Subject: New arc welding robot arm

Hello,

We build welding equipment for small and mid-sized fabrication shops and the integrators who serve them. They want a six-axis arc welding robot arm, delivered with its torch, for mixed steel frames and pipework. We expect to sell 1,500 a year. It is a middle-priced product: cost matters, but not above uptime.

It must carry 6 kg at the wrist and a 10 kg wire feeder on the upper arm. The wrist has to reach 1,400 mm from the base axis and also weld close to the foot, so the forearm must swing at least 180° against the lower arm. The base should turn at least 300°. The forearm works between frame members 150 mm apart, and the torch must go once round a 100 mm pipe stub without unwinding. Top speeds, from the base outward, are 150, 160, 170, 340, 340 and 520°/s. The last three axes must hold 11.8, 9.8 and 5.9 N m. Repeatability should be ±0.1 mm.

The arm bolts to our riser, 450 mm square, with four M16 anchors on a 300 mm square. The tool face is ISO 9409-1-40-4-M6. The torch is rated 350 A and takes M6 contact tips for 1.2 mm wire. Our control cabinet stands apart; it supplies three-phase 200 V for 2,750 W of motors in all, through one power and one signal cable. Total mass should stay under 175 kg for site handling.

Expect spatter, dust and 0 to 45 °C. Welding current must stay out of the arm. If the torch hits a fixture, the robot must stop and the torch must return to its place. After a power cut the arm may not drop, and it must still know its position.

We run a foundry and a machine shop. A mould of ours takes at most twelve chills, and tooling has to pay for itself at this volume. Assembly is by hand.

Regards

# The design

**What loads the arm**

The worst static case is the arm stretched out level. The links are 780 mm from shoulder to elbow, then 150 mm up and 660 mm along to the wrist centre, or √(150² + 660²) = 677 mm direct. With the shoulder 160 mm ahead of the base axis, the reach is 160 + 780 + 677 = 1,617 mm.

The payload, with its wrist moment, then asks 6 × 9.81 × 1.457 + 9.8 = 96 N m of the shoulder. The feeder asks at least 98 × 0.84 = 82 N m, since its pads then lie about 60 mm beyond the elbow axis. With the links' own weight I estimate about 510 N m, still to be tested.

**A serial arm, not a parallel linkage**

A parallelogram would keep the elbow motor down at the shoulder. That 4.2 kg motor costs J2 only 4.2 × 9.81 × 0.78 = 32 N m. But a parallelogram locks where its cranks come into line, so it cannot swing the full 180°. With the motor on the elbow, J3 travels from −85° to +120°, or 205°.

Every kilogram at the elbow costs J2 7.7 N m, so lower arm, elbow housing, forearm and wrist head are A356 aluminium. The base is grey iron, since its weight loads no axis. The turret is ductile iron, because the J1 stop pin and the J2 stop both strike through it.

**Turning the base with cables through the middle**

A motor on the J1 axis would push the harness outside, where it would sweep round the base. I use a hollow 32.5:1 cycloidal reducer with a cable tube of 38 mm bore through it and set the 800 W motor beside it. A 26-tooth pinion drives a 96-tooth centre gear, 120:1 in all. This gives 2.55 × 120 × 0.85 = 260 N m, rated at 255. The reducer bears 490, and its angular contact bearings carry the arm. On a level floor J1 only accelerates.

The harness could twist inside the tube, but the tube is 107 mm long. At 170°, a wire 15 mm off the axis would need 8% more length. Instead, 1,290 mm of harness lies in a flat coil of about two and a half turns under the reducer and winds onto a drum.

**Shoulder and elbow drives**

J2's 1,000 W motor gives 4.8 N m. Through a 59:1 reducer alone that is 4.8 × 59 × 0.85 = 241 N m, too little. The pinion therefore runs inside a 62-tooth ring on the reducer's input, which makes 140.7:1 and 570 N m. The reducer is rated 600. Twelve M8 screws on a 90 mm circle, at 25 kN each and friction of 0.15, hold 12 × 25,000 × 0.15 × 0.045 = 2,025 N m against a peak of 1,250.

J3 has 600 W through a coaxial 121:1 unit: 1.9 × 121 × 0.85 = 195 N m, within the reducer's 245. Payload and wrist moment take 6 × 9.81 × 0.677 + 9.8 = 50 N m. The rest would hold another 22 kg at the wrist, more than the forearm, torch and feeder need.

**A wrist that fits between frame members**

A J6 motor in line with the flange would need 86 mm for itself, 26 for its reducer and 14 for the flange. Even with the motor's tail on the J5 axis, that puts the tool face 126 mm out, and the motor's weight on J5. I lay both 100 W wrist motors across the forearm instead. Each drives a 3 mm pitch belt under a side cover, and the tool face comes to 100 mm. J5 has an 80:1 strain wave unit. J6 goes through a mitre pair and a 50:1 unit. Bending J5 therefore turns J6 by a fiftieth, which the controller must cancel.

J4's 150 W motor turns an 80:1 strain wave unit, then a 16 mm shaft across an open drum. The wrist harness winds round that shaft. At the 51 N m peak the shaft sees 16 × 51,000 / (π × 16³) = 63 MPa. The forearm itself runs in a 60 × 90 × 13 crossed roller bearing, so the shaft carries none of the forearm's weight.

The wrist head hangs between the J5 unit's bearing and a 6805. Its aluminium seat grows about 37 × 11×10⁻⁶ × 40 = 0.016 mm more than the steel ring over 40 °C, which uses up the press fit, so a circlip holds the ring.

**Torch beside the wrist**

Straight under the flange, the torch cable would have no way into the top of the shock sensor. A bracket carries the sensor 139 mm to one side, and the 45° neck brings the contact tip back to within about 20 mm of the J6 axis. The bought sensor is spring-centred and has a trip switch. A 2 mm phenolic plate and two insulating bushes keep welding current off the bracket.

**Making it at 1,500 a year**

The large castings are sand cast, since I expect that pressure dies would not pay. Their bearing and reducer seats are machined; the lower arm's two joint faces are cut in one clamping, which keeps J2 and J3 parallel. The elbow housing's thick pads, bosses and cover seat use all twelve chills. The turret cover is gravity die cast and the torch bracket investment cast. Flat covers and plates are laser-cut; gears are hobbed, hardened and ground in the bore. Motors, reducers, bearings, seals, belts, mitre gears and the sensor are bought.

**Harness, stops and power cuts**

Above the turret the trunk crosses J2 in a 535 mm bow and J3 in one of 370 mm. Both stay slack where their grommets line up across the axis. Separate plugs in the elbow box let the wrist harness come out alone.

J1 stops on an unhardened steel pin in a urethane tube. In a full-speed crash the pin bends and is replaced. J2 and J3 have urethane buffers. J4 to J6 rely on software limits.

Every motor has a brake and an absolute encoder with battery backup. J2's brake holds 8 × 140.7 = 1,126 N m.

**Assembly and service**

The J1 reducer and centre gear go into the base first. The turret, with its gear case, is lowered on and bolted from below. Shoulder drive, lower arm and elbow follow. Wrist head, belts and drum are built into the forearm on the bench. The drum then bolts to the elbow, and one screw, reached through the port under the barrel, clamps the J4 spline free of play. Harness, covers and torch come last.

Wrist motors and belts lie behind the forearm covers, with slotted plates for belt tension. Reamed 4 mm holes on both sides of J1 to J5 take a gauge for zeroing; on J6 it uses the flange's dowel.

**Check against the brief**

- Payload and feeder: estimated 510 of 570 N m at J2; to be tested.
- Reach: met, 1,617 mm where 1,400 is asked.
- Forearm swing and base turn: met, 205° and 340°; the least are 180° and 300°.
- 150 mm gap: met, 126.4 mm over the forearm's cover screws, at most 139 mm as it rolls, and 132 mm over the J4 drum. The elbow behind the drum is wider and stays outside the gap.
- Pipe stub: met by the axes, since one pass takes 360° of J6's 720°; how the torch cable follows is to be tested.
- Wrist moments: met, 24, 15 and 11 N m rated for 11.8, 9.8 and 5.9.
- Speeds: to be tested under load. J2's motor runs at 3,750 of its 4,000 rpm, but gives rated torque only to 2,000 rpm, or 85°/s. To lift 510 N m at top speed it needs 510 / (140.7 × 0.85) = 4.3 N m, which its torque curve must show before release.
- Repeatability: to be tested. J1's gear backlash alone allows 0.12 / 60 / 32.5 × 1,617 = 0.10 mm in all at full reach. The slim J4 shaft also winds up about 0.1° at 11.8 N m. The lost motion of all six drives has yet to be added up.
- Riser, tool face and torch consumables: met; the foot is 352 mm square on the riser's 450, with 18 mm holes on the 300 mm square, and the sockets stand 22 mm out in front. The flange has four M6 threads on a 40 mm circle, and the tip is M6 for 1.2 mm wire.
- Supply: met, 2,750 W at 200 V through two sockets.
- Mass: met, 155 of at most 175 kg.
- Spatter, dust and 0 to 45 °C: sealed and gasketed; to be tested.
- Welding current: insulated at the torch; to be tested. The feeder's pads need an insulating mount, which isn't in the model yet.
- Torch collision: to be tested. The trip switch's wires leave with the torch cable and must be joined to the cabinet's stop circuit.
- Power cut: met by brakes, J2's holding 1,126 N m against about 510, and backed-up encoders.
- Cost: not costed; whether the tooling pays at 1,500 a year stays open until parts and tools are priced.
- Uptime: not shown; reducer, belt and harness life must be worked out.

The weakest spot is the J1 coil. On the drum its middle bends to a radius of 46 mm; how sharply it bends elsewhere depends on how the turns settle. It needs a life test. The J2 bow must be fitted within 10 mm of its length.

design.py (build123d, millimetres) builds the pieces and their assembly, and ends with product, the parts list, where each made piece names the folder of its shop programs. Its other words: bodies: what moves as one, the first standing still; joins: how the copies of a body hold; joints: a tree, each at 0 in the pose drawn; couples: gears, screws, belts and cables; order: each copy with the way it comes from, and how far; show: about six seconds of the product at work; stands: false if it is held, hung or bolted down; mounted: what a wall, door or bench holds; carries: the load of its use; yearly: how many are made in a year; spec: the ratings, loads, sizes and flows of such a product; drives: what moves each axis; tools: tool points with their payload; harnesses: wires and cables with their ends, holds and runs, cut to length; tolerances: datums, sizes and fits that matter, by piece. Part 1 of 4:

FILE: design.py
"""Six-axis arc welding robot, 6 kg payload, with offset shock sensor and swan-neck torch.

+X is forward and +Y is the robot's left. Each link is drawn in its own frame: base and turret on the
floor under J1, the lower arm on J2, the elbow on J3, the forearm on the J4 line above J3, and the wrist
head and torch on the wrist centre. Round pieces lie along their own Z; their profiles are (radius, z).
"""
import math
from dataclasses import dataclass, replace
from functools import cache
from types import SimpleNamespace as Sizes

from build123d import *


def polar(radius, angle, centre=(0, 0)):
    return centre[0] + radius * math.cos(math.radians(angle)), centre[1] + radius * math.sin(math.radians(angle))


def ring(diameter, count, first=0, centre=(0, 0)):
    return [polar(diameter / 2, first + 360 * k / count, centre) for k in range(count)]


def rect(u0, u1, v0, v1, radius=0):
    return [(u0, v0, radius), (u1, v0, radius), (u1, v1, radius), (u0, v1, radius)]


PITCH = {3: 0.5, 4: 0.7, 5: 0.8, 6: 1, 8: 1.25, 10: 1.5, 12: 1.75}  # ISO 261, coarse
CLEAR = {3: 3.4, 4: 4.5, 5: 5.5, 6: 6.6, 8: 9, 10: 11}  # ISO 273, medium
SINK = {d: round(2.24 * d, 2) for d in PITCH}  # ISO 10642 heads
DRILL_POINT = 140
LEAD = 0.5  # lead-in chamfer, and the break on machined edges that a hand meets
WAY = {"+X": (1, 0, 0), "-X": (-1, 0, 0), "+Y": (0, 1, 0), "-Y": (0, -1, 0), "+Z": (0, 0, 1), "-Z": (0, 0, -1)}


@dataclass
class Holes:
    """A pattern of like holes. Their mouths look along `face` and lie at `at` on that axis; spots give the other two coordinates."""
    face: str
    at: float
    spots: list
    d: float
    depth: float
    tap: bool = False
    blind: bool = False
    ream: bool = False
    counterbore: tuple = None
    sink: float = 0
    point: float = DRILL_POINT
    run_out: int = 3  # pitches drilled past a blind thread

    @property
    def drill(self):
        return round(self.d - PITCH[self.d], 2) if self.tap else round(self.d - 0.2, 2) if self.ream else self.d

    @property
    def drill_depth(self):
        return self.depth + (self.run_out * PITCH[self.d] if self.tap else 1 if self.ream else 0)

    def mouths(self, sunk=0):
        axis = "XYZ".index(self.face[1])
        return [Vector(*spot[:axis], self.at, *spot[axis:]) - Vector(WAY[self.face]) * sunk for spot in self.spots]

    def seats(self, lift=0):
        """Where the screws' heads bear."""
        sunk = self.counterbore[1] if self.counterbore else 0
        return [Plane(p, z_dir=WAY[self.face]).location for p in self.mouths(sunk - lift)]

    def threads(self):
        return [{"male": False, "d": self.d, "pitch": PITCH[self.d], "from": tuple(a), "to": tuple(b)} for a, b in zip(self.mouths(), self.mouths(self.depth))]


@dataclass
class Seat:
    """A flat-bottomed bore, placed like a hole. One with a lead-in chamfer is a fit."""
    face: str
    at: float
    centre: tuple
    d: float
    depth: float
    lead: float = LEAD

    @property
    def mouth(self):
        return Plane(Holes(self.face, self.at, [self.centre], self.d, self.depth).mouths()[0], z_dir=WAY[self.face])


# ---------------------------------------------------------------- axes and pose
SHOULDER = (160, 565)  # J2 ahead of J1, and above the floor
ARM_LENGTH = 780
ELBOW_OFFSET = 150
FOREARM_LENGTH = 660
FLANGE_DISTANCE = 100
ARM_LEAN = 15  # back from upright
FOREARM_RISE = 6  # above level
J2_RANGE, J3_RANGE = (-155, 90), (-85, 120)  # from upright, and from square to the lower arm
OVERRUN = 1  # from a limit to its buffer

# ---------------------------------------------------------------- common sizes
DRAFT = 1.2  # on cast walls
FIT, WIDE_FIT = 0.04, 0.12  # off a pilot's diameter: close fits, and large milled ones
PRESS = 0.008  # interference of bearing rings and pins
GAP = 0.1  # running gap inside bought units
NIP = 0.25  # by which a clamped bearing ring stands proud of its seat
GASKET = 1
CORD, GROOVE_WIDTH, GROOVE_DEPTH = 2, 2.7, 1.55  # O-rings, ISO 3601
BIG_PORT, SMALL_PORT = 26, 20  # harness holes
TRUNK_D, BRANCH_D = 11, 6.5  # bores of their grommets
CLIP = Sizes(t=1.2, width=10, reach=6)  # P-clips; reach: from the bundle's side to the screw
ZERO_HOLE = Holes("+Z", 0, [(0, 0)], 4, 5, blind=True, point=118)  # reamed, one on each side of a joint; a two-pin gauge enters both at the axis's zero
EARTH_WASHER, PANEL_WASHER, RING_TERMINAL = (4.3, 8, 1), (5.3, 10, 1), 1  # DIN 6798 A as fitted, and the terminal's thickness

# ---------------------------------------------------------------- servo motors: flange face at z = 0, shaft toward +Z
M1 = Sizes(frame=80, length=138, cap=70, cap_length=12, pilot=70, circle=90, screw=6, flange=10, shaft=16, shoulder=12, tip=25.5, rotor=46, seal=72)
M2 = Sizes(frame=120, length=153, cap=100, cap_length=8, pilot=95, circle=140, screw=8, flange=11, shaft=16, shoulder=7, tip=20.5, rotor=66, seal=100)
M3 = Sizes(frame=104, length=112, cap=80, cap_length=12, pilot=80, circle=115, screw=6, flange=8, shaft=16, shoulder=7, tip=20.5, rotor=56, seal=85)
M4 = Sizes(frame=60, length=88, cap=48, cap_length=5, pilot=50, circle=70, screw=4, flange=8.5, shaft=11, shoulder=3, tip=25, rotor=32, seal=52)
M5 = Sizes(frame=40, length=76, cap=36, cap_length=10, pilot=30, circle=46, screw=3, flange=5, shaft=8, shoulder=1, tip=12, rotor=22, seal=0)  # J5 and J6
PILOT_HEIGHT, PILOT_RECESS = 2.5, 3
KEYS = {8: (2, 1.2, 1), 11: (4, 2.5, 1.8), 16: (5, 3, 2.3)}  # DIN 6885: width, depth in the shaft, depth in the hub
M1.sockets = [((0, 46, -78), (0, 1, 0)), ((0, 46, -100), (0, 1, 0))]  # power, encoder: mouth and way out
M2.sockets = [((8, -70, -118), (0, 0, 1)), ((30, -70, -118), (0, 0, 1))]
M3.sockets = [((57, -4, -22), (1, 0, 0)), ((57, 18, -22), (1, 0, 0))]
M4.sockets = M5.sockets = []
WRIST_SOCKET = Sizes(x=-M5.frame / 2 - 2, z=-68, width=24, height=10)  # Micro-Fit 3.0, 14 pins

# ---------------------------------------------------------------- spur gears
MODULE, BACKLASH = 1.25, 0.06
PINION_TEETH, CENTRE_TEETH, RING_TEETH = 26, 96, 62
PINION_WIDTH, CENTRE_WIDTH, CENTRE_BORE = 14, 12, 58
J1_MOTOR = (0, MODULE * (CENTRE_TEETH + PINION_TEETH) / 2)
J2_MOTOR_ANGLE = 255
J2_MOTOR = polar(MODULE * (RING_TEETH - PINION_TEETH) / 2, J2_MOTOR_ANGLE, SHOULDER)
CENTRE_GEAR_Z = 164.5
CENTRE_HOLES = Holes("+Z", CENTRE_WIDTH, ring(74, 6), CLEAR[5], CENTRE_WIDTH, counterbore=(10, 5.5))

# ---------------------------------------------------------------- reducers: seat at z = 0, output toward +Z; discs: diameter, middle, width
R1 = Sizes(ratio=32.5, case=222, spigot=182, flange=22, output=176, face=38, foot=-28, discs=(180, 11, 7), bore=50, seal=186, face_seal=133)
R1.holes = Holes("+Z", R1.flange, ring(204, 8, 22.5), CLEAR[10], R1.flange)
R1.bolts = Holes("-Z", R1.foot, ring(154, 8, 22.5), CLEAR[10], R1.face - R1.foot, counterbore=(18, 2))
R2 = Sizes(ratio=59, case=183, flange=21, body=140, length=48, output=112, face=52.5, foot=6, discs=(126, 29, 11), seal=140)
R2.holes = Holes("+Z", R2.flange, ring(168, 16, 65), CLEAR[6], R2.flange, counterbore=(11, 7))
R2.taps = Holes("+Z", R2.face, ring(90, 12, 15), 8, 14, tap=True, blind=True)
R3 = Sizes(ratio=121, case=133, flange=49, length=49, output=94, face=52.5, foot=6, discs=(102, 29, 11), seal=100)
R3.holes = Holes("+Z", R3.length, ring(119, 12), CLEAR[6], R3.length, counterbore=(11, 20))
R3.taps = Holes("+Z", R3.face, ring(74, 8, 22.5), 8, 14, tap=True, blind=True)
OUTPUT_DOWEL = Holes("+Z", R2.face, [(34, 0)], 8, 10, ream=True, blind=True)
OUTPUT_WASHER = (8.4, 15, 1.6)  # ISO 7092
R4 = Sizes(ratio=80, case=70, length=28, flange=24, output=50, face=30, cup=50, recess=30, hollow=18, shaft=M4.shaft)
R4.holes = Holes("+Z", R4.flange, ring(63, 12), CLEAR[3], R4.flange)
R4.taps = Holes("+Z", R4.face, ring(39, 8, 22.5), 4, 7, tap=True, blind=True)
R5 = Sizes(ratio=80, case=80, length=20, flange=14, output=48, face=22, cup=43, recess=25, hollow=12, shaft=M5.shaft)
R5.holes = Holes("+Z", R5.flange, ring(73, 6), CLEAR[3], R5.flange)
R5.taps = Holes("+Z", R5.face, ring(33, 8, 22.5), 3, 8, tap=True, blind=True)
R6 = Sizes(ratio=50, case=62, length=24, flange=19, output=42, face=26, cup=43, recess=24, hollow=12, shaft=M5.shaft)
R6.holes = Holes("+Z", R6.flange, ring(55, 8, 22.5), CLEAR[3], R6.flange)
R6.taps = Holes("+Z", R6.face, ring(34, 8, 22.5), 3, 6, tap=True, blind=True)
OUTPUT_RECESS = 3.5
REDUCER_SEAT = -22  # y of the J2 and J3 seats
GEAR_ROOM, GEAR_ROOM_FLOOR = 92, -3.5

# ---------------------------------------------------------------- base
BASE = Sizes(half=176, lug=166, step=118, flange=30, radius=172, height=159, wall=9, deck=114, web=(102, 112), hub=118, hub_foot=96)
ANCHORS = Holes("+Z", BASE.flange, [p[:2] for p in rect(-150, 150, -150, 150)], 18, BASE.flange)
DRAINS = Holes("+Z", BASE.web[1], ring(280, 4, 11), CLEAR[8], BASE.web[1] - BASE.web[0])
# The J1 stop pin bends at about 19 kN, which takes up a crash at full speed in 5 degrees and spares the castings; it is then replaced.
STOP_PIN = Sizes(circle=144, d=20, root=28, length=43, head=24, head_t=2, press=0.04)
STOP_BUSH = Sizes(d=30, length=22)
STOP_LUG = Sizes(inner=124, width=28, waist=16, hollow=34, top=138)  # hollowed on both sides to the buffer
BASE_TAPS = Holes("+Z", BASE.deck, R1.holes.spots, 10, BASE.deck - BASE.hub_foot, tap=True)
FLOOR_PLATE = Sizes(d=322, t=2, z=8, boss=22, screws=154, angles=(40, 112, -112, -40))
FLOOR_TAPS = Holes("-Z", FLOOR_PLATE.z, [polar(FLOOR_PLATE.screws, angle) for angle in FLOOR_PLATE.angles], 5, 10, tap=True, blind=True)
BRIDGE = Sizes(x=70, z=42, t=5, half=118, width=20, tongue=36, tongue_width=10, horn=75)
BRIDGE_TAPS = Holes("-Z", BRIDGE.z, [(BRIDGE.x, -BRIDGE.half), (BRIDGE.x, BRIDGE.half)], 5, 10, tap=True, blind=True)
EARTH_TAPS = Holes("-Z", 60, [(96, -84), (122, -70)], 4, 10, tap=True, blind=True)
PANEL = Sizes(x=BASE.half, z=70, width=132, height=76, t=3, bevel=1.5, window=(104, 50, 10))  # connector plate
PANEL.spots = [p[:2] for p in rect(-58, 58, -31, 31)]
PANEL_TAPS = Holes("+X", PANEL.x, [(y, z + PANEL.z) for y, z in PANEL.spots], 5, 9, tap=True, blind=True)
SOCKETS = [Sizes(y=-27, flange=50.8, holes=39.7, barrel=41.3), Sizes(y=27, flange=44.5, holes=34.9, barrel=34.9)]  # MIL-DTL-5015 box receptacles, shells 28 and 24
SOCKET_FLANGE, SOCKET_REAR = 3, 12
SOCKET_TAPS = Holes("+Z", PANEL.t, [p for s in SOCKETS for p in ring(s.holes * math.sqrt(2), 4, 45, (s.y, 0))], 3, PANEL.t, tap=True)

# ---------------------------------------------------------------- J1 gear case and cable tube
CASE = Sizes(d=280, foot=149, seat=161, spigot=245, spigot_top=166, hub=174, top=190, pad=42, room=128, ceiling=178, pocket=40, pocket_floor=157)
CARRIER_TOP = BASE.deck + R1.face
CASE_HOLES = Holes("-Z", CASE.foot, ring(262, 12, 15), CLEAR[8], CASE.seat - CASE.foot)
CASE_TAPS = Holes("-Z", CARRIER_TOP, R1.bolts.spots, 10, 19, tap=True, blind=True)
J1_MOTOR_TAPS = Holes("+Z", CASE.top, ring(M1.circle, 4, 45, J1_MOTOR), 6, 14, tap=True, blind=True)
TUBE = Sizes(d=45, bore=38, flange=66, t=4, length=103, groove=-3.5)
CABLE_DRUM = Sizes(d=78, bore=72, flange=99, t=5, foot=10, top=BASE.deck + R1.foot, tie=285, window=330, window_width=38, window_top=58)  # the harness winds on it
CABLE_DRUM_HOLES = Holes("+Z", CABLE_DRUM.top, ring(89, 3, 45), CLEAR[4], CABLE_DRUM.t)
CABLE_DRUM_TAPS = Holes("-Z", R1.foot, CABLE_DRUM_HOLES.spots, 4, 9, tap=True, blind=True)
TIE_HOLE, TIE_HEIGHTS = Holes("+Z", 0, [(0, 0)], 6, 5), (16, 28)
TUBE_SEAL = (TUBE.d, CENTRE_BORE, 7)  # DIN 3760
TUBE_TAPS = Holes("+Z", CASE.top, ring(56, 3, 30), 4, 7.5, tap=True, blind=True)
TUBE_HOLES = Holes("+Z", TUBE.t, TUBE_TAPS.spots, CLEAR[4], TUBE.t)
J1_GREASE = Holes("+Z", CASE.top, [(-30, -42), (30, -42)], 6, CASE.top - CASE.ceiling, tap=True)
TRAY_TAPS = Holes("+Z", CASE.top, [(-57, 50), (-50, 26)], 4, 8, tap=True, blind=True)
TRAY = Sizes(t=2, rear=-134, front=-44, right=11, left=90, post=(-66, -44), height=58, tongue=26, tongue_width=10)
BOARD = Sizes(width=56, length=68, t=1.6, at=(-100, 53), lift=8)
BOARD.spots = [p[:2] for p in rect(-24, 24, -30, 30)]
STANDOFFS = [(BOARD.at[0] + u, BOARD.at[1] + v) for u, v in BOARD.spots]
STANDOFF_D = 4.2  # M3 clinch standoffs, without their hexagon heads
BATTERY = Sizes(d=18, length=52, at=(-168, 84))

# ---------------------------------------------------------------- turret
TURRET = Sizes(disc=190, edge=20, floor=191, top=317, rear=-192, front=192, right=-191, left=131, ridge=-30, rear_top=300, front_top=296, corner=60, wall=7, parting=-16, well_floor=176)
TURRET.well = TURRET.disc - TURRET.edge - TURRET.wall  # a full wall joins the box to the disc, inside its rounded edge
UPRIGHT = Sizes(radius=100, foot=194, right=-60, left=61, motor=4, ear=19, ear_foot=486, ear_top=19, ledge=(458, 420))
UPRIGHT.rear = SHOULDER[0] - UPRIGHT.radius
BULKHEAD = Sizes(t=9, foot=240)  # carries the upright's rear wall across the box
# J2 stop: a lug of the arm runs in the channel round the reducer, and meets a urethane pad on either end of a steel block
J2_STOP = Sizes(angle=76.25, block=30.5, lug=26, radius=80, pad=(35, 19, 26), t=25, inner=72.5, outer=89.5, tip=-45)  # block, lug: from its middle to the middle of a pad on it
J2_STOP.fixed = (J2_STOP.angle - J2_STOP.block, J2_STOP.angle + J2_STOP.block)
J2_STOP.moving = [J2_STOP.angle - 180 - sum(J2_RANGE) / 2 + side * J2_STOP.lug for side in (-1, 1)]
STOP_BLOCK_HOLES = Holes("+Z", J2_STOP.t, R2.holes.spots[:2], CLEAR[6], J2_STOP.t, counterbore=(11, 7))
STOP_DOWEL = Holes("-Z", 0, [polar(J2_STOP.radius, J2_STOP.angle)], 12, 20, ream=True, blind=True)
HOIST_TAP, HOIST_HEIGHTS = Holes("+Z", 0, [(0, 0)], 12, 20, tap=True, blind=True, sink=13), (350, 390)  # in the upright's front, for the lifting bracket
HATCH = [(-170, -58, 15), (42, -58, 15), (42, 120, 6), (-170, 120, 15)]
TURRET_PORT = (20, -130)
J2_PORT = (174, 30)
TURRET_TAPS = Holes("-Z", CASE.seat, CASE_HOLES.spots, 8, 18, tap=True, blind=True)
J1_STOP_HOLE = Holes("-Z", CASE.seat, [(STOP_PIN.circle, 0)], STOP_PIN.d, STOP_PIN.root, ream=True, blind=True)
J2_CASE_TAPS = Holes("-Y", REDUCER_SEAT, [(SHOULDER[0] + u, SHOULDER[1] + v) for u, v in R2.holes.spots], 6, 13, tap=True, blind=True)
J2_MOTOR_TAPS = Holes("+Y", UPRIGHT.motor, ring(M2.circle, 4, 45, J2_MOTOR), 8, 16, tap=True, blind=True)
BATTERY_TAP = Holes("+Z", TURRET.floor + TURRET.wall, [(BATTERY.at[0] + BATTERY.d / 2 + CLIP.reach, BATTERY.at[1])], 4, 8, tap=True, blind=True)
GREASE_Y, GREASE_THREAD, GREASE_SINK = -12, 9, 8
J2_GREASE, J3_GREASE = (9, 99), (-105, -15)  # inlet and outlet, round the axis, between the reducer's and the motor's screws
COVER = Sizes(rear=-199, sill=-184, front=59, right=-80, left=131, low=327, high=357, step=(-74, -35), corner=20, wall=4, boss=13)  # sill: inside of the rear wall, which overhangs the turret
COVER_SEAL = Sizes(rear=-189, width=5.5, t=3, fitted=2)  # sponge strip under the rim; the screw bosses stand on the turret
COVER_HOLES = Holes("+Z", COVER.low, [(-179, -69), (-179, 120)], CLEAR[5], 28, sink=SINK[5])
COVER_FRONT_HOLES = Holes("+Z", COVER.high, [(20, -69), (49, 95)], CLEAR[5], COVER.high - TURRET.top, sink=SINK[5])

# ---------------------------------------------------------------- lower arm
ARM = Sizes(inner=-72, parting=-82, floor=-95, rim=-100, rib=-113, outer=-159, end=68, rear=-110, front=24, knee=240, rib_width=10, rib_end=22, wall=8, edge=10, mouth=220, low_hub=78, high_hub=82)
ARM.ramp = [(110, ARM.rib, 120), (166, -123, 40), (206, -153, 30), (ARM.knee, ARM.outer)]  # from either axis, along the arm
ARM.bow = math.degrees(math.atan2(-(ARM.rear + ARM.front) / 2, ARM.knee))
ARM_PORT_Y = -126
RIM_GAP = Sizes(leg=56, lug=18)  # half the angles over which the leg and the stop lug cover a hub's rim
OUTPUT_FACE = REDUCER_SEAT - R2.face
CAP = Sizes(d=108, t=3)  # flush cap over each ring of screws
CAP_SEAT = ARM.floor + CAP.t
ARM_HOLES = Holes("-Y", CAP_SEAT, R2.taps.spots + [(u, v + ARM_LENGTH) for u, v in R3.taps.spots], CLEAR[8], OUTPUT_FACE - CAP_SEAT, counterbore=(16, 10))
CAP_TAPS = Holes("-Y", CAP_SEAT, [(0, 0), (0, ARM_LENGTH)], 4, 9, tap=True, blind=True)
CAP_HOLE = Holes("+Z", CAP.t, [(0, 0)], CLEAR[4], CAP.t, sink=SINK[4])
DOWEL_SLOT = Sizes(length=10, width=OUTPUT_DOWEL.d + FIT, floor=OUTPUT_FACE - 11)  # radial: the pilot centres the arm, and the dowel only takes torque
ARM_EARTH_TAP = Holes("-Y", ARM.floor, [(-48, 125)], 4, 10, tap=True, blind=True)

# ---------------------------------------------------------------- elbow housing
ELBOW = Sizes(rear=-70, front=168, top=218, under=81, right=-151, wall_right=-60, parting=-50, left=42, motor=10, boss=82, collar=-69, shelf=78, drum=67, drum_rear=81, drum_front=176, wall=7, lid_wall=9)
ELBOW.box = [(ELBOW.rear, 161, 5), (65, ELBOW.under, 5), (ELBOW.front, ELBOW.under, 5), (ELBOW.front, ELBOW.top, 5), (ELBOW.rear, ELBOW.top, 5)]
ELBOW.blocks = [(ELBOW.rear, -3, 231, 239, -97), (42, 80, 244, 248, -118)]  # feeder pads: x from, to; z at each; y they reach
ELBOW.window = [(-38, 189, 3), (81, 118, 8), (131, 118, 8), (131, 189, 8)]
ELBOW_LID = [(-54, 169, 2), (69, 98, 2), (148, 98, 2), (148, 205, 2), (-54, 205, 2)]
ELBOW_LID_T = 8
ELBOW_LID_TAPS = Holes("-Y", ELBOW.right, [(-44, 196), (46, 196), (137, 196), (137, 152), (137, 108), (77, 108), (27, 135), (-17, 161)], 4, ELBOW.lid_wall, tap=True)
ELBOW_LID_HOLES = Holes("+Z", ELBOW_LID_T, ELBOW_LID_TAPS.spots, CLEAR[4], ELBOW_LID_T, counterbore=(8, 4.5))
J3_CASE_TAPS = Holes("-Y", REDUCER_SEAT, R3.holes.spots, 6, 13, tap=True, blind=True)
J3_MOTOR_TAPS = Holes("+Y", ELBOW.motor, ring(M3.circle, 4, 45), 6, 14, tap=True, blind=True)
J3_SHAFT_HOLE = 48
J4_MOTOR_X, J4_SEAT_X, J4_SEAT_DEPTH = 80, 93, 4
J4_ROOM, J4_MOUTH = 112, 92
J4_MOTOR_TAPS = Holes("-X", J4_MOTOR_X, ring(M4.circle, 4, 45, (0, ELBOW_OFFSET)), 4, 9, tap=True, blind=True)
J4_CASE_TAPS = Holes("+X", J4_SEAT_X, [(u, v + ELBOW_OFFSET) for u, v in R4.holes.spots], 3, 7, tap=True, blind=True)
ELBOW_PORT = (45, -122)  # up the sloping underside from its foot, and y
J3_PORT, J4_PORT = (144, 18), (45, 146)  # (x, y) under the drum and (x, z) in the wall; the first also lets a key at the spline screw
BUMPER = Sizes(d=30, height=15, stud=10, lever=97, y=-96, boss=34)
BUMPER_TAP = Holes("+Z", 0, [(0, 0)], 8, 14, tap=True, blind=True)
FEEDER_TAP = Holes("+Z", 0, [(0, 0)], 6, 12, tap=True, blind=True, sink=7)  # two in each pad
ELBOW_ZERO_HOLE = replace(ZERO_HOLE, sink=5.5)
ELBOW_CLIP_TAPS = Holes("-Y", ELBOW.wall_right, [(16, 166), (88, 126)], 4, 6.5, tap=True, blind=True, point=118, run_out=2)  # for a bottoming tap, so that the wall stays closed
PLUGS = Sizes(x=30, t=1.5, foot=16, low=162, stem=182, top=196, head=(18, 80, 154))  # plug bracket
PLUGS.places = {"wp": (182, 67, 6), "we": (162, 65.5, 7), "re": (162, 43, 4), "rp": (162, 26.5, 3)}  # wrist and roll, power and encoder: height, distance from the wall, pins in a row
PLUG_BRACKET_TAPS = replace(ELBOW_CLIP_TAPS, spots=[(PLUGS.x + 11, z) for z in (168, 178)])

# ---------------------------------------------------------------- J4 drum and shaft
DRUM = Sizes(rear=ELBOW.drum_front, groove=184, front=276, radius=66, front_radius=64.5, neck=63, bore=104, spigot=4)
CROSS_ROLLER = Sizes(bore=60, d=90, width=13, x=251)  # RB6013
NECK_SEAL = (68, 82, 10)  # DIN 3760
DRUM_SPOTS = [polar(58, a) for a in (63, 90, 117, 243, 270, 297)]
DRUM_HOLES = Holes("+Z", DRUM.front, DRUM_SPOTS, CLEAR[5], DRUM.front - DRUM.rear, counterbore=(9.5, 40), sink=10.3)
DRUM_TAPS = Holes("+X", DRUM.rear, [(u, v + ELBOW_OFFSET) for u, v in DRUM_SPOTS], 5, 12, tap=True, blind=True)
CLAMP_RING = Sizes(d=103.5, bore=82, t=5)
CLAMP_TAPS = Holes("+Z", CLAMP_RING.t, ring(97, 8, 22.5), 3, CLAMP_RING.t, tap=True)
CLAMP_HOLES = Holes("+Z", DRUM.front, CLAMP_TAPS.spots, CLEAR[3], DRUM.front - CROSS_ROLLER.x, counterbore=(6, 4.5), sink=6.8)
SEALING_CAP = Sizes(width=4, wall=0.8, press=0.4)  # shuts the reducer's hollow, and keeps its grease from the spline and the harness
SPLINE = Sizes(module=1, teeth=20, length=24, run_out=7, play=0.02)
J4_HUB = Sizes(d=50, t=12, pilot=3, neck=28, length=32, slit=2, slit_root=14)
J4_HUB_HOLES = Holes("+Z", J4_HUB.t, R4.taps.spots, CLEAR[4], J4_HUB.t, counterbore=(8, 5.5))
COLLAR = Sizes(d=48, width=15, slit=2, screw=19, seat=6)  # closes the hub's slit neck on the spline, which then has no play
COLLAR_HOLE = Holes("-Y", -COLLAR.d / 2, [(COLLAR.screw, COLLAR.width / 2)], CLEAR[6], COLLAR.d / 2, counterbore=(10.5, COLLAR.d / 2 - COLLAR.seat))
COLLAR_TAP = Holes("-Y", COLLAR.slit / 2, COLLAR_HOLE.spots, 6, 17, tap=True)
J4_SHAFT = Sizes(d=16, rear=J4_SEAT_X + R4.face + J4_HUB.length - SPLINE.length, flange=68, t=10, pilot=3, slot=(13.5, 10, 30))  # slot: radius, width, half angle
JOURNAL_BORE = 40
J4_SHAFT_HOLES = Holes("-Z", CROSS_ROLLER.x - J4_SHAFT.t, ring(50, 6), CLEAR[5], J4_SHAFT.t, counterbore=(9.5, 5))

# ---------------------------------------------------------------- forearm: `root_t`, `side`, `seat`, `floor`, `fork` and `cheek` are distances from its middle plane
FOREARM = Sizes(neck=278, root=337, full=405, root_t=48, root_half=43, half=45.5, side=54, seat=55, floor=42, fork=36, cheek=37, fork_root=558, nose=28, channel=21.5, channel_x=387, wall=5, pad=52)
NECK = [(FOREARM.neck, 37, 37, 2), (298, 38, 37.5, 2.4), (318, 42, 39.5, 3.6), (FOREARM.root + 2, 46, 41.5, 8)]  # x, half width, half height, fullness
NECK_ROOM = [(300, 56, 26), (FOREARM.root + 14, 70, 8)]  # x, width, corner radius: the hollow turns square with the neck
LID = Sizes(rear=380, half=32, t=5, recess=2.5, screws=26.5)
LID.spots = [(x, side * LID.screws) for x in (398, 519, 640) for side in (-1, 1)] + [(FOREARM_LENGTH + LID.screws, 0)]
LID_HOLES = Holes("+Z", LID.t, LID.spots, CLEAR[4], LID.t)
LID_TAPS = {side: Holes(face, side * FOREARM.seat, LID.spots, 4, 8, tap=True, blind=True) for side, face in ((1, "+Y"), (-1, "-Y"))}
JOURNAL_TAPS = Holes("-X", CROSS_ROLLER.x + NIP, J4_SHAFT_HOLES.spots, 5, 13, tap=True, blind=True)

# ---------------------------------------------------------------- wrist drives
BELT = Sizes(pitch=3, width=6, t=1.3, teeth={1: 183, -1: 144})  # HTD 3M; left for J5, right for J6
PULLEY = Sizes(teeth=28, d=26, hub=11, flange=31, foot=43, back=46.5, face=47.5, top=54.5, groove=(1.9, 1.3), tip=0.25, washer=1)
WRIST_MOTOR_X = {side: FOREARM_LENGTH - BELT.pitch * (teeth - PULLEY.teeth) / 2 for side, teeth in BELT.teeth.items()}
MOTOR_WINDOW = 46
PLUG_ROOM = {1: 543, -1: 388}  # on each side, how far the window over a motor's tail runs on to uncover its plug
MOTOR_PLATE = Sizes(length=72, height=40, t=3, slot=3, spots=[p[:2] for p in rect(-30, 30, -7, 7)])
PLATE_WASHER = (4.3, 9, 0.8)  # ISO 7089
MOTOR_PLATE_TAPS = Holes("+Z", MOTOR_PLATE.t, ring(M5.circle, 4, 45), 3, MOTOR_PLATE.t, tap=True)
PLATE_TAPS = {side: Holes(face, side * FOREARM.floor, [(WRIST_MOTOR_X[side] + u, v) for u, v in MOTOR_PLATE.spots], 4, FOREARM.floor - FOREARM.fork, tap=True) for side, face in ((1, "+Y"), (-1, "-Y"))}
SMALL_BEARING, HEAD_BEARING, PILOT_BEARING = (8, 19, 6), (25, 37, 7), (8, 12, 3.5)  # 698, 6805 and MR128
SLEEVE = Sizes(d=25, flange=42, top=45.6, lip=16, long=16, short=33, clip=(20, 1))  # clip: DIN 472, groove diameter and thickness
OUTER_BEARING, INNER_BEARING = PULLEY.foot - SMALL_BEARING[2], 18
SLEEVE_HOLES = Holes("+Z", SLEEVE.top, ring(33, 4, 45), CLEAR[3], SLEEVE.top - FOREARM.floor, sink=SINK[3])
J5_SLEEVE_HOLES = replace(SLEEVE_HOLES, spots=R5.taps.spots)
CHEEK_TAPS = Holes("-Y", -FOREARM.floor, [(FOREARM_LENGTH + u, v) for u, v in SLEEVE_HOLES.spots], 3, FOREARM.floor - FOREARM.cheek, tap=True)
CHEEK_HOLES = Holes("+Y", FOREARM.floor, [(FOREARM_LENGTH + u, v) for u, v in J5_SLEEVE_HOLES.spots], CLEAR[3], FOREARM.floor - FOREARM.fork)
SHAFT_END = FOREARM.floor + M5.tip
END_TAP = Holes("+Z", SHAFT_END, [(0, 0)], 3, 6, tap=True, blind=True)
KEY_LENGTH, PULLEY_KEY, GENERATOR_KEY = 8, 49, 21
J5_SHAFT = Sizes(foot=16, pilot=25.5, waist=9.4, collar=34)
J5_FOOT_TAP = replace(END_TAP, face="-Z", at=J5_SHAFT.foot)
GENERATOR_BACK, GENERATOR_FRONT = 1.5, 9  # faces of a wave generator, from its reducer's seat
SMALL_WASHER, J4_WASHER = (3.2, 9, 0.8), (4.3, 16, 1.5)
MITRE = Sizes(module=1.25, teeth=18, face=4.5, backlash=0.1, hub=14, back=13, shim=0.3, pin=2, pin_z=15.5)
MITRE_PIN_HOLE = Holes("+Y", MITRE.hub / 2, [(0, MITRE.pin_z)], MITRE.pin, MITRE.hub)

# ---------------------------------------------------------------- wrist head and tool flange
HEAD = Sizes(radius=44, half=35, nose=34.5, foot=-94, room=60, room_floor=-19, hole=33, pocket=44)
HEAD_CLIP = Sizes(groove=39, t=1.5, room=1.6, edge=3, bore=32)  # DIN 472 37x1.5 and its groove
HEAD_BEARING_DEPTH = HEAD_CLIP.edge + HEAD_CLIP.room + HEAD_BEARING[2]
J5_SEAT = FOREARM.fork - R5.face
TOOL_FLANGE = Sizes(d=50, recess=25, recess_depth=4, t=14, pilot=3)  # ISO 9409-1-40-4-M6
J6_SEAT = -(FLANGE_DISTANCE - TOOL_FLANGE.t - R6.face)
FLANGE_SEAL = (TOOL_FLANGE.d, R6.case, 7)  # DIN 3760
J5_CASE_TAPS = Holes("+Y", J5_SEAT, R5.holes.spots, 3, 7, tap=True, blind=True)
J6_CASE_TAPS = Holes("-Z", J6_SEAT, R6.holes.spots, 3, 7, tap=True, blind=True)
HEAD_SLEEVE_TAPS = Holes("-Z", -FOREARM.floor, SLEEVE_HOLES.spots, 3, 6, tap=True, blind=True)
FLANGE_HOLES = Holes("+Z", TOOL_FLANGE.t, R6.taps.spots, CLEAR[3], TOOL_FLANGE.t, counterbore=(6, 7))
FLANGE_TAPS = Holes("+Z", TOOL_FLANGE.t, ring(40, 4, 45), 6, 9, tap=True, blind=True)
FLANGE_DOWEL = Holes("+Z", TOOL_FLANGE.t, [(20, 0)], 6, 6, ream=True, blind=True)

# ---------------------------------------------------------------- torch
MOUNT = Sizes(d=56, t=8.5, stub=22, length=18, pilot=3)
MOUNT_HOLES = Holes("+Z", MOUNT.t, FLANGE_TAPS.spots, CLEAR[6], MOUNT.t, sink=SINK[6])
MOUNT_DOWEL = Holes("+Z", MOUNT.t, FLANGE_DOWEL.spots, 6.1, MOUNT.t)
BRACKET = Sizes(top=-FLANGE_DISTANCE - MOUNT.t, ring=46, half=13, front=77, leg=14, foot=-219, ear=-25, ear_half=10, notch=-13, slit=1.5)
BRACKET.under = BRACKET.top - MOUNT.length
BRACKET_DOWEL = Holes("+Z", BRACKET.top, FLANGE_DOWEL.spots, 6.1, 9, blind=True)
BUSH = Sizes(d=7, bore=5.2, length=10, flange=11, t=2)  # keeps the sensor's screws, which carry welding voltage, off the bracket
BRACKET_HOLES = Holes("-X", BRACKET.front - BRACKET.leg, [(0, -162), (0, -192)], BUSH.d + 0.2, BRACKET.leg, counterbore=(BUSH.flange + 1, 5))
PINCH_SPOT = [(-18.5, BRACKET.top - MOUNT.length / 2)]
PINCH_HOLE = Holes("-Y", -BRACKET.ear_half, PINCH_SPOT, CLEAR[5], BRACKET.ear_half)
PINCH_TAP = Holes("+Y", BRACKET.ear_half, PINCH_SPOT, 5, BRACKET.ear_half, tap=True)
INSULATOR = Sizes(t=2, top=-135, foot=-203)
SENSOR = Sizes(x=139, top=-158, cap=3, body=52, boot_top=-214, boot_foot=-285, holder=38, foot=-322, socket=28)
SWAN = Sizes(d=18, wall=3.5, stem=56, radius=58, angle=45, reach=116, sleeve=19, notch=3)
NECK_LEAD_IN = Sizes(length=3, angle=15)  # ISO 3601-2, eases the neck's end and its notch through the holder's O-ring
NECK_LEAD_IN.drop = NECK_LEAD_IN.length * math.tan(math.radians(NECK_LEAD_IN.angle))
NECK_KEY = 4  # pin in the holder, on which the V-notch in the neck's end centres itself
TORCH_THREAD, NOZZLE_THREAD = (12, 1), (16, 1)
TIP_HOLDER = Sizes(tail=10, collar=18, t=3, thread=17, stem=10, length=46, gas=34, flats=8, flat_length=8)
NOZZLE = Sizes(start=19, d=20, straight=39, length=68, mouth=15, bore=12, thread=10, step=24, skirt=22, core=14)
WIRE_TIP = NOZZLE.start + NOZZLE.length - 2


# ================================================================ features that the pieces share
CUT = Mode.SUBTRACT


def level(z):
    """Sketch plane (x, y); its normal is +Z."""
    return Plane.XY.offset(z)


def side_view(y):
    """Sketch plane (x, z); its normal is -Y."""
    return Plane.XZ.offset(-y)


def end_view(x):
    """Sketch plane (y, z); its normal is +X."""
    return Plane.YZ.offset(x)


def outline(corners):
    """A polygon of (u, v) corners; a third number rounds that corner."""
    with BuildSketch() as sketch:
        points = [c[:2] for c in corners]
        clockwise = sum(a[0] * b[1] - a[1] * b[0] for a, b in zip(points, points[1:] + points[:1])) < 0
        Polygon(*(points[::-1] if clockwise else points), align=None)
        for u, v, radius in (c for c in corners if len(c) > 2 and c[2]):
            fillet(sketch.vertices().sort_by_distance((u, v, 0))[0], radius)
    return sketch.sketch


def wrapped(wheels):
    """The outline of a band laid anticlockwise round (u, v, radius) wheels; radius 0 is a corner, a negative one a hollow."""
    spans = []
    for a, b in zip(wheels, wheels[1:] + wheels[:1]):
        normal = math.degrees(math.atan2(b[1] - a[1], b[0] - a[0]) - math.acos((a[2] - b[2]) / math.dist(a[:2], b[:2])))
        spans.append((polar(a[2], normal, a), polar(b[2], normal, b), normal))
    with BuildSketch() as sketch:
        with BuildLine():
            for k, (wheel, (start, end, normal)) in enumerate(zip(wheels, spans)):
                _, arrival, before = spans[k - 1]
                if wheel[2]:
                    turn = (normal - before) % 360 - (360 if wheel[2] < 0 else 0)
                    ThreePointArc(arrival, polar(wheel[2], before + turn / 2, wheel), start)
                Line(start, end)
        make_face()
    return sketch.sketch


def discs(diameter, spots=((0, 0),)):
    with BuildSketch() as sketch:
        with Locations(*spots):
            Circle(diameter / 2)
    return sketch.sketch


def sector(inner, outer, angles, back=0):
    """Part of a ring; its flanks lie `back` inside the two radii."""
    with BuildSketch() as sketch:
        Circle(outer)
        Circle(inner, mode=CUT)
        apex = polar(back / math.sin(math.radians(angles[1] - angles[0]) / 2), sum(angles) / 2)
        add(outline([apex, *(polar(2 * outer, angle, apex) for angle in angles)]), mode=Mode.INTERSECT)
    return sketch.sketch


def inset(shape, by):
    with BuildSketch() as sketch:
        add(shape)
        offset(amount=-by, kind=Kind.INTERSECTION)
    return sketch.sketch


def prism(shape, view, start, end, taper=0, mode=Mode.ADD):
    """Extrudes a sketch between two coordinates along the view's axis; a taper narrows it toward the end."""
    plane = view(start)
    with BuildPart(mode=Mode.PRIVATE) as feature:
        extrude(shape.faces(), amount=abs(end - start), dir=(0, 0, 1), taper=taper)
        if plane.z_dir.dot(view(end).origin - plane.origin) < 0:
            mirror(about=Plane.XY, mode=Mode.REPLACE)
    add(plane * feature.part, mode=mode)


def turned(profile, plane=Plane.XY, mode=Mode.ADD):
    """Revolves a (radius, z) profile about the plane's normal."""
    section = Plane(plane.origin, x_dir=plane.x_dir, z_dir=-plane.y_dir) * outline(profile)
    return revolve(section.faces(), Axis(plane.origin, plane.z_dir), mode=mode)


def steps(*stages, lead=LEAD, inside=False):
    """Profile through (diameter, from, to) stages along +Z, with every outer corner chamfered."""
    way, points = -1 if inside else 1, []
    for k, (d, z0, z1) in enumerate(stages):
        free = [not 0 <= n < len(stages) or way * (d - stages[n][0]) > 3 * lead for n in (k - 1, k + 1)]
        points += [(d / 2 - way * lead, z0), (d / 2, z0 + lead)] if free[0] and lead else [(d / 2, z0)]
        points += [(d / 2, z1 - lead), (d / 2 - way * lead, z1)] if free[1] and lead else [(d / 2, z1)]
    return points


def round_body(outside, inside=None, plane=Plane.XY, mode=Mode.ADD):
    """Revolves what lies between an outside and an inside profile, both listed along +Z."""
    return turned(outside + (inside or [(0, outside[0][1]), (0, outside[-1][1])])[::-1], plane, mode)


def tube(outer, bore, z0, z1, mode=Mode.ADD):
    return turned(rect(bore / 2, outer / 2, z0, z1), mode=mode)


def bore_out(*seats):
    for s in seats:
        rim = [(s.d / 2, -s.lead), (s.d / 2 + s.lead, 0)] if s.lead else [(s.d / 2, 0)]
        turned([(0, -s.depth), (s.d / 2, -s.depth), *rim, (0, 0)], s.mouth, CUT)


def break_underside(shape):
    """Chamfers the outer edge of a face of that outline at z = 0."""
    with BuildPart(mode=Mode.PRIVATE) as burr:
        prism(inset(shape, -LEAD), level, LEAD, 0)
        prism(shape, level, LEAD, 0, 45, CUT)
    add(burr.part, mode=CUT)


def break_rim(rim, *arcs):
    """Chamfers the outer edge of a round face, which is placed like a seat: all round, or between pairs of angles."""
    r, normal = rim.d / 2, rim.mouth.z_dir
    for start, end in arcs or [(0, 360)]:
        middle = replace(rim, centre=polar(r, (start + end) / 2, rim.centre)).mouth.origin - rim.mouth.origin
        outward = middle.rotate(Axis((0, 0, 0), normal), (start - end) / 2)
        section = Plane(rim.mouth.origin, x_dir=outward, z_dir=outward.cross(normal)) * outline([(r - 2 * LEAD, LEAD), (r + LEAD, LEAD), (r + LEAD, -2 * LEAD)])
        revolve(section.faces(), Axis(rim.mouth.origin, normal), end - start, mode=CUT)


def hole_profile(h):
    r = h.d / 2
    mouth = h.counterbore[0] / 2 if h.counterbore else r
    points = [(0, 0), (h.sink / 2, 0), (mouth, mouth - h.sink / 2)] if h.sink else [(0, 0), (mouth, 0)]
    if h.counterbore:
        points += [(mouth, -h.counterbore[1]), (r, -h.counterbore[1])]
    points.append((r, -h.depth))
    if not h.blind:
        return points + [(0, -h.depth)]
    if h.drill < h.d:
        points += [(h.drill / 2, -h.depth), (h.drill / 2, -h.drill_depth)]
    return points + [(0, -h.drill_depth - h.drill / 2 / math.tan(math.radians(h.point / 2)))]


def drill(*patterns):
    for holes in patterns:
        with BuildPart(mode=Mode.PRIVATE) as hole:
            turned(hole_profile(holes))
        with Locations(*[Plane(p, z_dir=WAY[holes.face]).location for p in holes.mouths()]):
            add(hole.part, mode=CUT)


def drill_at(hole, *mouths):
    """Drills that hole square into each plane."""
    for mouth in mouths:
        turned(hole_profile(hole), mouth, CUT)


def radial(centre, radius, angle, y):
    """Plane on a circle in side view, looking outward."""
    (x, z), (u, v) = polar(radius, angle, centre), polar(1, angle)
    return Plane((x, y, z), z_dir=(u, 0, v))


def keyway(bore, z0, z1):
    width, _, depth = KEYS[bore]
    prism(outline(rect(0, bore / 2 + depth, -width / 2, width / 2)), level, z0, z1, mode=CUT)


def face_groove(bore, z, way):
    """Groove for an O-ring of that bore, sunk from z along way."""
    tube(bore + CORD + GROOVE_WIDTH, bore + CORD - GROOVE_WIDTH, z, z + way * GROOVE_DEPTH, CUT)


def toothed(module, teeth, thin=BACKLASH, addendum=1, dedendum=1.25):
    """Involute outline, 20 degrees, with a tooth on +X."""
    pitch = module * teeth / 2
    base, tip, root = pitch * math.cos(math.radians(20)), pitch + addendum * module, pitch - dedendum * module

    def half(r):
        roll = [math.tan(a) - a for a in (math.acos(base / pitch), math.acos(min(base / r, 1)))]
        return math.degrees((math.pi * module / 2 - thin) / (2 * pitch) + roll[0] - roll[1])

    radii = [max(root, base), pitch, tip]
    with BuildSketch() as sketch:
        with BuildLine():
            for k in range(teeth):
                middle, following = 360 * k / teeth, 360 * (k + 1) / teeth
                for side in (-1, 1):
                    ThreePointArc(*[polar(r, middle + side * half(r)) for r in radii])
                    if root < base:
                        Line(polar(root, middle + side * half(root)), polar(base, middle + side * half(base)))
                ThreePointArc(polar(tip, middle - half(tip)), polar(tip, middle), polar(tip, middle + half(tip)))
                ThreePointArc(polar(root, middle + half(root)), polar(root, (middle + following) / 2), polar(root, following - half(root)))
        make_face()
    return sketch.sketch


def inner_teeth(module, teeth, play=BACKLASH, height=0.85):
    """The opening of an internal gear or spline, with a gap on +X."""
    return toothed(module, teeth, -play, 1.25, height)


def plate(shape, thickness, *openings):
    """A flat piece cut from sheet."""
    with BuildPart() as part:
        prism(shape, level, 0, thickness)
        for opening in openings:
            prism(opening, level, 0, thickness, mode=CUT)
    return part.part


def grease_ports(centre, radius, angles):
    """Planes on the mouths of radial grease passages, looking outward."""
    return [radial(centre, radius, angle, GREASE_Y) for angle in angles]


def grease_depth(radius):
    return radius - GEAR_ROOM / 2 + 2


def grease_passage(mouth, radius):
    passage = steps((5, -grease_depth(radius), -GREASE_THREAD), (6, -GREASE_THREAD, (6 - GREASE_SINK) / 2), lead=0)
    round_body([*passage, (GREASE_SINK / 2 + 1, 1)], plane=mouth, mode=CUT)


J2_GREASE_PORTS = grease_ports(SHOULDER, UPRIGHT.radius, J2_GREASE)
J3_GREASE_PORTS = grease_ports((0, 0), ELBOW.boss - 0.5, J3_GREASE)

J2_ZERO, J3_ZERO, J4_ZERO = 9, -30, 283.5  # where the zeroing holes lie round these axes; the others look forward
J4_ZERO_MOUTHS = [Plane((x, *polar(radius, J4_ZERO)), z_dir=(0, *polar(1, J4_ZERO))) for x, radius in ((DRUM.front - 6, DRUM.front_radius + 0.2), (FOREARM.neck + 5, NECK[0][1] + 0.5))]

ZERO_MOUTHS = {
    "Base": [radial((0, BASE.height - 10), BASE.radius - 2, 0, 0)],
    "Turret": [radial((0, CASE.seat + 6), TURRET.disc + 0.2, 0, 0), radial(SHOULDER, UPRIGHT.radius, J2_ZERO, -30)],
    "Lower arm": [radial((0, 0), ARM.low_hub, J2_ZERO, ARM.inner - 5), radial((0, ARM_LENGTH), ARM.high_hub, J3_ZERO, ARM.inner - 5)],
    "Elbow housing": [radial((0, 0), ELBOW.boss + 0.2, J3_ZERO, ELBOW.parting + 6)],
    "J4 drum": [Plane(Plane.YZ.location.inverse() * J4_ZERO_MOUTHS[0].location)],
    "Forearm": [J4_ZERO_MOUTHS[1], radial((FOREARM_LENGTH, 0), FOREARM.half - 0.5, 0, -FOREARM.floor - 1)],
    "Wrist head": [radial((0, 0), HEAD.radius - 0.3, 0, 6 - HEAD.half), radial((0, J6_SEAT + 8), HEAD.nose + 0.2, 0, 0)],  # J6's gauge also takes the flange's dowel
}


# ================================================================ base and J1
def flange_outline():
    b = BASE
    quarter = [(b.half, b.step, 4), (b.lug, b.step, 4), (b.lug, b.lug, 10), (b.step, b.lug, 4), (b.step, b.half, 4)]
    corners = []
    for _ in range(4):
        corners += quarter
        quarter = [(-v, u, r) for u, v, r in quarter]
    return outline(corners)


@cache
def base_casting():
    b, slope = BASE, math.tan(math.radians(DRAFT))
    inner, rim = b.radius - b.wall, b.radius - (b.height - b.flange) * slope
    with BuildPart() as part:
        prism(flange_outline(), level, 0, b.flange, DRAFT)
        turned([(0, b.flange), (b.radius, b.flange), (rim, b.height, 2), (0, b.height)])
        # rooms under and over the deck
        bore = R1.spigot / 2 - 3
        turned([(0, 0), (inner + 1, 0), (inner + 1 - 1.5 * b.web[0] * slope, b.web[0], 6), (b.hub + 6, b.web[0], 6), (b.hub, b.hub_foot), (bore + 1, b.hub_foot),
                (bore, b.deck), (b.hub - 4, b.deck), (b.hub, b.web[1]), (inner - 2, b.web[1], 6), (inner, b.height), (0, b.height)], mode=CUT)
        for angle in FLOOR_PLATE.angles:  # bosses of the floor plate, run into the wall
            r = FLOOR_PLATE.boss / 2
            boss = outline([(FLOOR_PLATE.screws - r, -r, r - 1), (inner + 5, -r), (inner + 5, r), (FLOOR_PLATE.screws - r, r, r - 1)])
            prism(Rot(0, 0, angle) * boss, level, b.web[1] - 1, FLOOR_PLATE.z, DRAFT)
        prism(discs(16, EARTH_TAPS.spots), level, b.web[1] - 1, EARTH_TAPS.at, DRAFT)
        prism(discs(20, BRIDGE_TAPS.spots), level, b.web[1] - 1, BRIDGE.z, DRAFT)
        with BuildPart(mode=Mode.PRIVATE) as lug:  # J1 stop
            s = STOP_LUG
            prism(outline(rect(-inner - 3, -s.inner, -s.width / 2, s.width / 2, 3)), level, b.web[1] - 1, s.top, DRAFT)
            along = math.sqrt(STOP_PIN.circle ** 2 - ((s.waist + STOP_BUSH.d) / 2) ** 2)
            prism(discs(s.hollow, [(-along, side * (s.waist + s.hollow) / 2) for side in (1, -1)]), level, s.top, b.web[1] - 1, DRAFT, CUT)
        add(lug.part)
        # pad for the connector plate
        with BuildPart(mode=Mode.PRIVATE) as pad:
            half, top = PANEL.width / 2 + 2, PANEL.z + PANEL.height / 2 + 2
            prism(outline([(-half - 2.5, 0), (half + 2.5, 0), (half, top, 6), (-half, top, 6)]), end_view, b.hub, PANEL.x)
            chamfer([e for e in pad.edges().group_by(Axis.X)[-1] if e.center().Z > 1], PANEL.bevel)
            prism(discs(2 * inner + 6), level, 0, b.height, mode=CUT)
        add(pad.part)
    return part.part


def panel_window(z=0):
    width, height, radius = PANEL.window
    return outline(rect(-width / 2, width / 2, z - height / 2, z + height / 2, radius))


J1_SEAT = Seat("+Z", BASE.deck, (0, 0), R1.spigot, BASE.deck - BASE.hub_foot)
ANCHOR_MOUTHS = {face: [Seat(face, at, spot, ANCHORS.d, BASE.flange / 2) for spot in ANCHORS.spots] for face, at in (("+Z", BASE.flange), ("-Z", 0))}


def make_base():
    with BuildPart() as part:
        add(base_casting())
        break_underside(flange_outline())
        bore_out(J1_SEAT, *ANCHOR_MOUTHS["+Z"], *ANCHOR_MOUTHS["-Z"])
        prism(panel_window(PANEL.z), end_view, PANEL.x - 26, PANEL.x, mode=CUT)
        drill(DRAINS, BASE_TAPS, FLOOR_TAPS, BRIDGE_TAPS, EARTH_TAPS, PANEL_TAPS)
        drill_at(ZERO_HOLE, *ZERO_MOUTHS["Base"])
    return part.part


def make_floor_plate():
    return plate(discs(FLOOR_PLATE.d), FLOOR_PLATE.t, discs(CLEAR[5] + 0.5, FLOOR_TAPS.spots))


def make_cable_bridge():
    b, w, t = BRIDGE, BRIDGE.width / 2, BRIDGE.tongue_width / 2
    tongue = [(w, -t, 2), (b.tongue, -t, 2), (b.tongue, t, 2), (w, t, 2)]
    horn = [(-b.horn, b.half + w, 2), (-b.horn, b.half + w - 2 * t, 2), (-w, b.half + w - 2 * t, 2)]
    shape = outline([(-w, -b.half - w, 4), (w, -b.half - w, 4), *tongue, (w, b.half + w, 4), *horn])
    return plate(shape, b.t, discs(CLEAR[5] + 0.5, [(0, -b.half), (0, b.half)]))


CABLE_DRUM_BLANK = (steps((CABLE_DRUM.d, CABLE_DRUM.foot, CABLE_DRUM.top - CABLE_DRUM.t), (CABLE_DRUM.flange, CABLE_DRUM.top - CABLE_DRUM.t, CABLE_DRUM.top)),
                    steps((CABLE_DRUM.bore, CABLE_DRUM.foot, CABLE_DRUM.top), inside=True))


def cable_window():
    c = CABLE_DRUM
    return Rot(0, 0, c.window) * outline(rect(c.bore / 2 - 18, c.d / 2 + 12, -c.window_width / 2, c.window_width / 2, 11))


TIE_MOUTHS = [Plane((*polar(CABLE_DRUM.d / 2, CABLE_DRUM.tie), z), z_dir=(*polar(1, CABLE_DRUM.tie), 0)) for z in TIE_HEIGHTS]


def make_cable_drum():
    with BuildPart() as part:
        round_body(*CABLE_DRUM_BLANK)
        prism(cable_window(), level, CABLE_DRUM.foot, CABLE_DRUM.window_top, mode=CUT)
        drill(CABLE_DRUM_HOLES)
        drill_at(TIE_HOLE, *TIE_MOUTHS)
    return part.part


STOP_PIN_BLANK = steps((STOP_PIN.d + STOP_PIN.press, -STOP_PIN.root, STOP_PIN.length), (STOP_PIN.head, STOP_PIN.length, STOP_PIN.length + STOP_PIN.head_t))


def make_stop_pin():
    with BuildPart() as part:
        round_body(STOP_PIN_BLANK)
    return part.part


def panel_outline():
    return outline(rect(-PANEL.width / 2, PANEL.width / 2, -PANEL.height / 2, PANEL.height / 2, 5))


def make_connector_plate():
    with BuildPart() as part:
        add(plate(panel_outline(), PANEL.t, discs(CLEAR[5], PANEL.spots), *(discs(s.barrel + 0.6, [(s.y, 0)]) for s in SOCKETS)))
        drill(SOCKET_TAPS)
    return part.part


def make_connector_gasket():
    return plate(panel_outline(), GASKET, discs(CLEAR[5], PANEL.spots), panel_window())


@cache
def gear_case_casting(stock=0):
    c = CASE
    with BuildPart() as part:
        prism(discs(c.d), level, c.foot - stock, c.seat + stock, DRAFT)
        prism(discs(STOP_PIN.d + 4, J1_STOP_HOLE.spots), level, c.seat + stock, c.foot - stock, DRAFT, CUT)  # notch for the stop pin
        prism(discs(c.spigot - 1.5 * WIDE_FIT + 2 * stock), level, c.seat, c.spigot_top, DRAFT if stock else 0)
        if not stock:
            chamfer(part.edges().group_by(Axis.Z)[-1], LEAD)
        with BuildSketch(mode=Mode.PRIVATE) as plan:
            Circle(c.hub / 2)
            add(outline(rect(-c.pad, c.pad, 0, J1_MOTOR[1] + c.pad)))
            Circle(c.spigot / 2 - 2, mode=Mode.INTERSECT)
            fillet([v for v in plan.vertices() if abs(abs(v.X) - c.pad) < 0.01], 5)
        prism(plan.sketch, level, c.spigot_top, c.top + stock, DRAFT)
    return part.part


CARRIER_SEAT = Seat("-Z", CASE.foot, (0, 0), R1.output, CARRIER_TOP - CASE.foot)
J1_GEAR_ROOM = Seat("-Z", CARRIER_TOP, (0, 0), CASE.room, CASE.ceiling - CARRIER_TOP, 0)
TUBE_SEAT = Seat("+Z", CASE.top, (0, 0), TUBE.d, CASE.top - CASE.ceiling)
J1_MOTOR_SEAT = Seat("+Z", CASE.top, J1_MOTOR, M1.pilot, PILOT_RECESS)
J1_PINION_ROOM = Seat("+Z", CASE.top, J1_MOTOR, CASE.pocket, CASE.top - CASE.pocket_floor, 0)


def make_j1_gear_case():
    with BuildPart() as part:
        add(gear_case_casting())
        bore_out(CARRIER_SEAT, J1_GEAR_ROOM, TUBE_SEAT, J1_MOTOR_SEAT, J1_PINION_ROOM)
        drill(CASE_HOLES, CASE_TAPS, J1_MOTOR_TAPS, TUBE_TAPS, J1_GREASE, TRAY_TAPS)
    return part.part


def gear_blank(teeth, width, bore):
    return steps((MODULE * (teeth + 2), 0, width)), steps((bore, 0, width), inside=True)


def spur_gear(teeth, width, bore):
    with BuildPart() as part:
        round_body(*gear_blank(teeth, width, bore))
        prism(toothed(MODULE, teeth, addendum=1.1), level, 0, width, mode=Mode.INTERSECT)
    return part.part


def make_centre_gear():
    with BuildPart() as part:
        add(spur_gear(CENTRE_TEETH, CENTRE_WIDTH, CENTRE_BORE))
        drill(CENTRE_HOLES)
    return part.part


def make_input_pinion():
    with BuildPart() as part:
        add(spur_gear(PINION_TEETH, PINION_WIDTH, M1.shaft))
        keyway(M1.shaft, 0, PINION_WIDTH)
    return part.part


CABLE_TUBE = steps((TUBE.d - FIT, -TUBE.length, 0), (TUBE.flange, 0, TUBE.t), lead=1), steps((TUBE.bore, -TUBE.length, TUBE.t), lead=1.5, inside=True)
TUBE_GROOVE = (TUBE.d - 2 * GROOVE_DEPTH, TUBE.groove - GROOVE_WIDTH / 2, TUBE.groove + GROOVE_WIDTH / 2)


def make_cable_tube():
    with BuildPart() as part:
        round_body(*CABLE_TUBE)
        tube(TUBE.d + 1, *TUBE_GROOVE, CUT)
        drill(TUBE_HOLES)
    return part.part


TRAY_BEND, TRAY_EDGE = TRAY.right + 2 * TRAY.t, TRAY.right + 4 * TRAY.t
TRAY_TIP, TRAY_TONGUE = TRAY.post[0] - TRAY.tongue, TRAY.height - TRAY.tongue_width
TRAY_FLOOR = [(TRAY.front, TRAY_BEND), (TRAY.front, TRAY.left, 4), (TRAY.rear, TRAY.left, 4), (TRAY.rear, TRAY_EDGE, 4), (TRAY.post[0], TRAY_EDGE, 1), (TRAY.post[0], TRAY_BEND)]
TRAY_POST = [(TRAY.post[0], 2 * TRAY.t), (TRAY.post[0], TRAY_TONGUE, 2), (TRAY_TIP, TRAY_TONGUE, 2), (TRAY_TIP, TRAY.height, 2), (TRAY.front, TRAY.height, 3), (TRAY.front, 2 * TRAY.t)]


def make_board_tray():
    t = TRAY
    with BuildPart() as part:
        prism(outline(TRAY_FLOOR), level, 0, t.t)
        bend = side_view(t.right + 2 * t.t) * outline(rect(*t.post, 0, t.t))
        revolve(bend.faces(), Axis((0, t.right + 2 * t.t, 2 * t.t), (-1, 0, 0)), 90)
        prism(outline(TRAY_POST), side_view, t.right, t.right + t.t)
        prism(discs(CLEAR[4], TRAY_TAPS.spots), level, 0, t.t, mode=CUT)
        prism(discs(STANDOFF_D, STANDOFFS), level, 0, t.t, mode=CUT)
    return part.part


def make_junction_board():
    return plate(outline(rect(-BOARD.width / 2, BOARD.width / 2, -BOARD.length / 2, BOARD.length / 2)), BOARD.t, discs(3.2, BOARD.spots))


# ================================================================ turret and J2
def turret_top(x):
    """Height of the box's top behind the upright."""
    t = TURRET
    return min(t.top, t.top - (t.top - t.rear_top) * (t.ridge - x) / (t.ridge - t.rear))


def turret_box(wall=0):
    t = TURRET
    slope = math.tan(math.radians(DRAFT))
    right, left = (t.parting - t.right) * slope, (t.left - t.parting) * slope
    rear, front, corner = t.rear + wall, t.front - wall, t.corner - 0.6 * wall
    with BuildPart() as part:
        prism(outline([(rear - 1, t.parting), (rear - 1 + right, t.right + wall), (front - corner, t.right + wall), (front + 1 - right, t.right + wall + corner),
                       (front + 1, t.parting), (front + 1 - left, t.left - wall), (rear - 1 + left, t.left - wall)]
                      if not wall else [(rear + 2, t.right + wall), (front - corner - 2, t.right + wall), (front - 2, t.right + wall + corner), (front - 2, t.left - wall), (rear + 2, t.left - wall)]),
              level, t.floor + wall, t.top - wall)
        top = t.top - wall
        prism(outline([(t.ridge, top), (t.rear - 9, turret_top(t.rear - 9) - wall), (t.rear - 9, top)]), side_view, t.right, t.left, mode=CUT)
        low = t.floor + 1.4 * wall
        prism(outline([(t.front - t.edge - 9, low - 9), (t.front + 9, low + t.edge + 9), (t.front + 9, low - 9)]), side_view, t.right, t.left, mode=CUT)
        if wall:
            fillet(part.edges(), 5)
        prism(outline([(UPRIGHT.rear - 2, top), (t.front + 2, t.front_top - wall), (t.front + 2, top)]), side_view, t.right, UPRIGHT.right + (wall or 12), mode=CUT)
    return part.part


def upright_front(z):
    """x of the upright's slanted front edge, which touches the head."""
    u = UPRIGHT
    foot = (u.foot, TURRET.front_top - 6)
    lean = math.atan2(SHOULDER[0] - foot[0], SHOULDER[1] - foot[1]) + math.asin(u.radius / math.dist(foot, SHOULDER))
    return foot[0] + (z - foot[1]) * math.tan(lean)


LEDGE = [(UPRIGHT.rear + UPRIGHT.ear, UPRIGHT.ledge[0]), (upright_front(UPRIGHT.ledge[1]), UPRIGHT.ledge[1])]  # under the J2 motor


def sloping_plane(a, b, along, y):
    """Plane on the line from a to b in side view, `along` from a, looking to the line's left."""
    way = Vector(b[0] - a[0], 0, b[1] - a[1]).normalized()
    return Plane(Vector(a[0], y, a[1]) + way * along, x_dir=way, z_dir=(-way.Z, 0, way.X))


def drafted(plane, parting):
    """That plane, following a wall that leans in from the parting."""
    reach = plane.origin.Y - parting
    slope = math.tan(math.radians(DRAFT))
    return Plane(plane.origin - plane.z_dir * abs(reach) * slope, x_dir=plane.x_dir, z_dir=plane.z_dir + Vector(0, math.copysign(slope, reach), 0))


def port(mouth, d, depth, mode=CUT, proud=1):
    turned(rect(0, d / 2, -depth, proud), mouth, mode)


TURRET_MOUTH = Plane((*TURRET_PORT, TURRET.top))
COVER_TAPS = [Holes("+Z", turret_top(h.spots[0][0]) + 0.5, h.spots, 5, TURRET.wall + 5, tap=True) for h in (COVER_HOLES, COVER_FRONT_HOLES)]
J2_MOUTH = drafted(sloping_plane(*LEDGE, J2_PORT[0] - LEDGE[0][0] + 3, J2_PORT[1]), TURRET.parting)
HOIST_MOUTHS = [drafted(sloping_plane((upright_front(z), z), (upright_front(z - 1), z - 1), 0, 0), TURRET.parting) for z in HOIST_HEIGHTS]
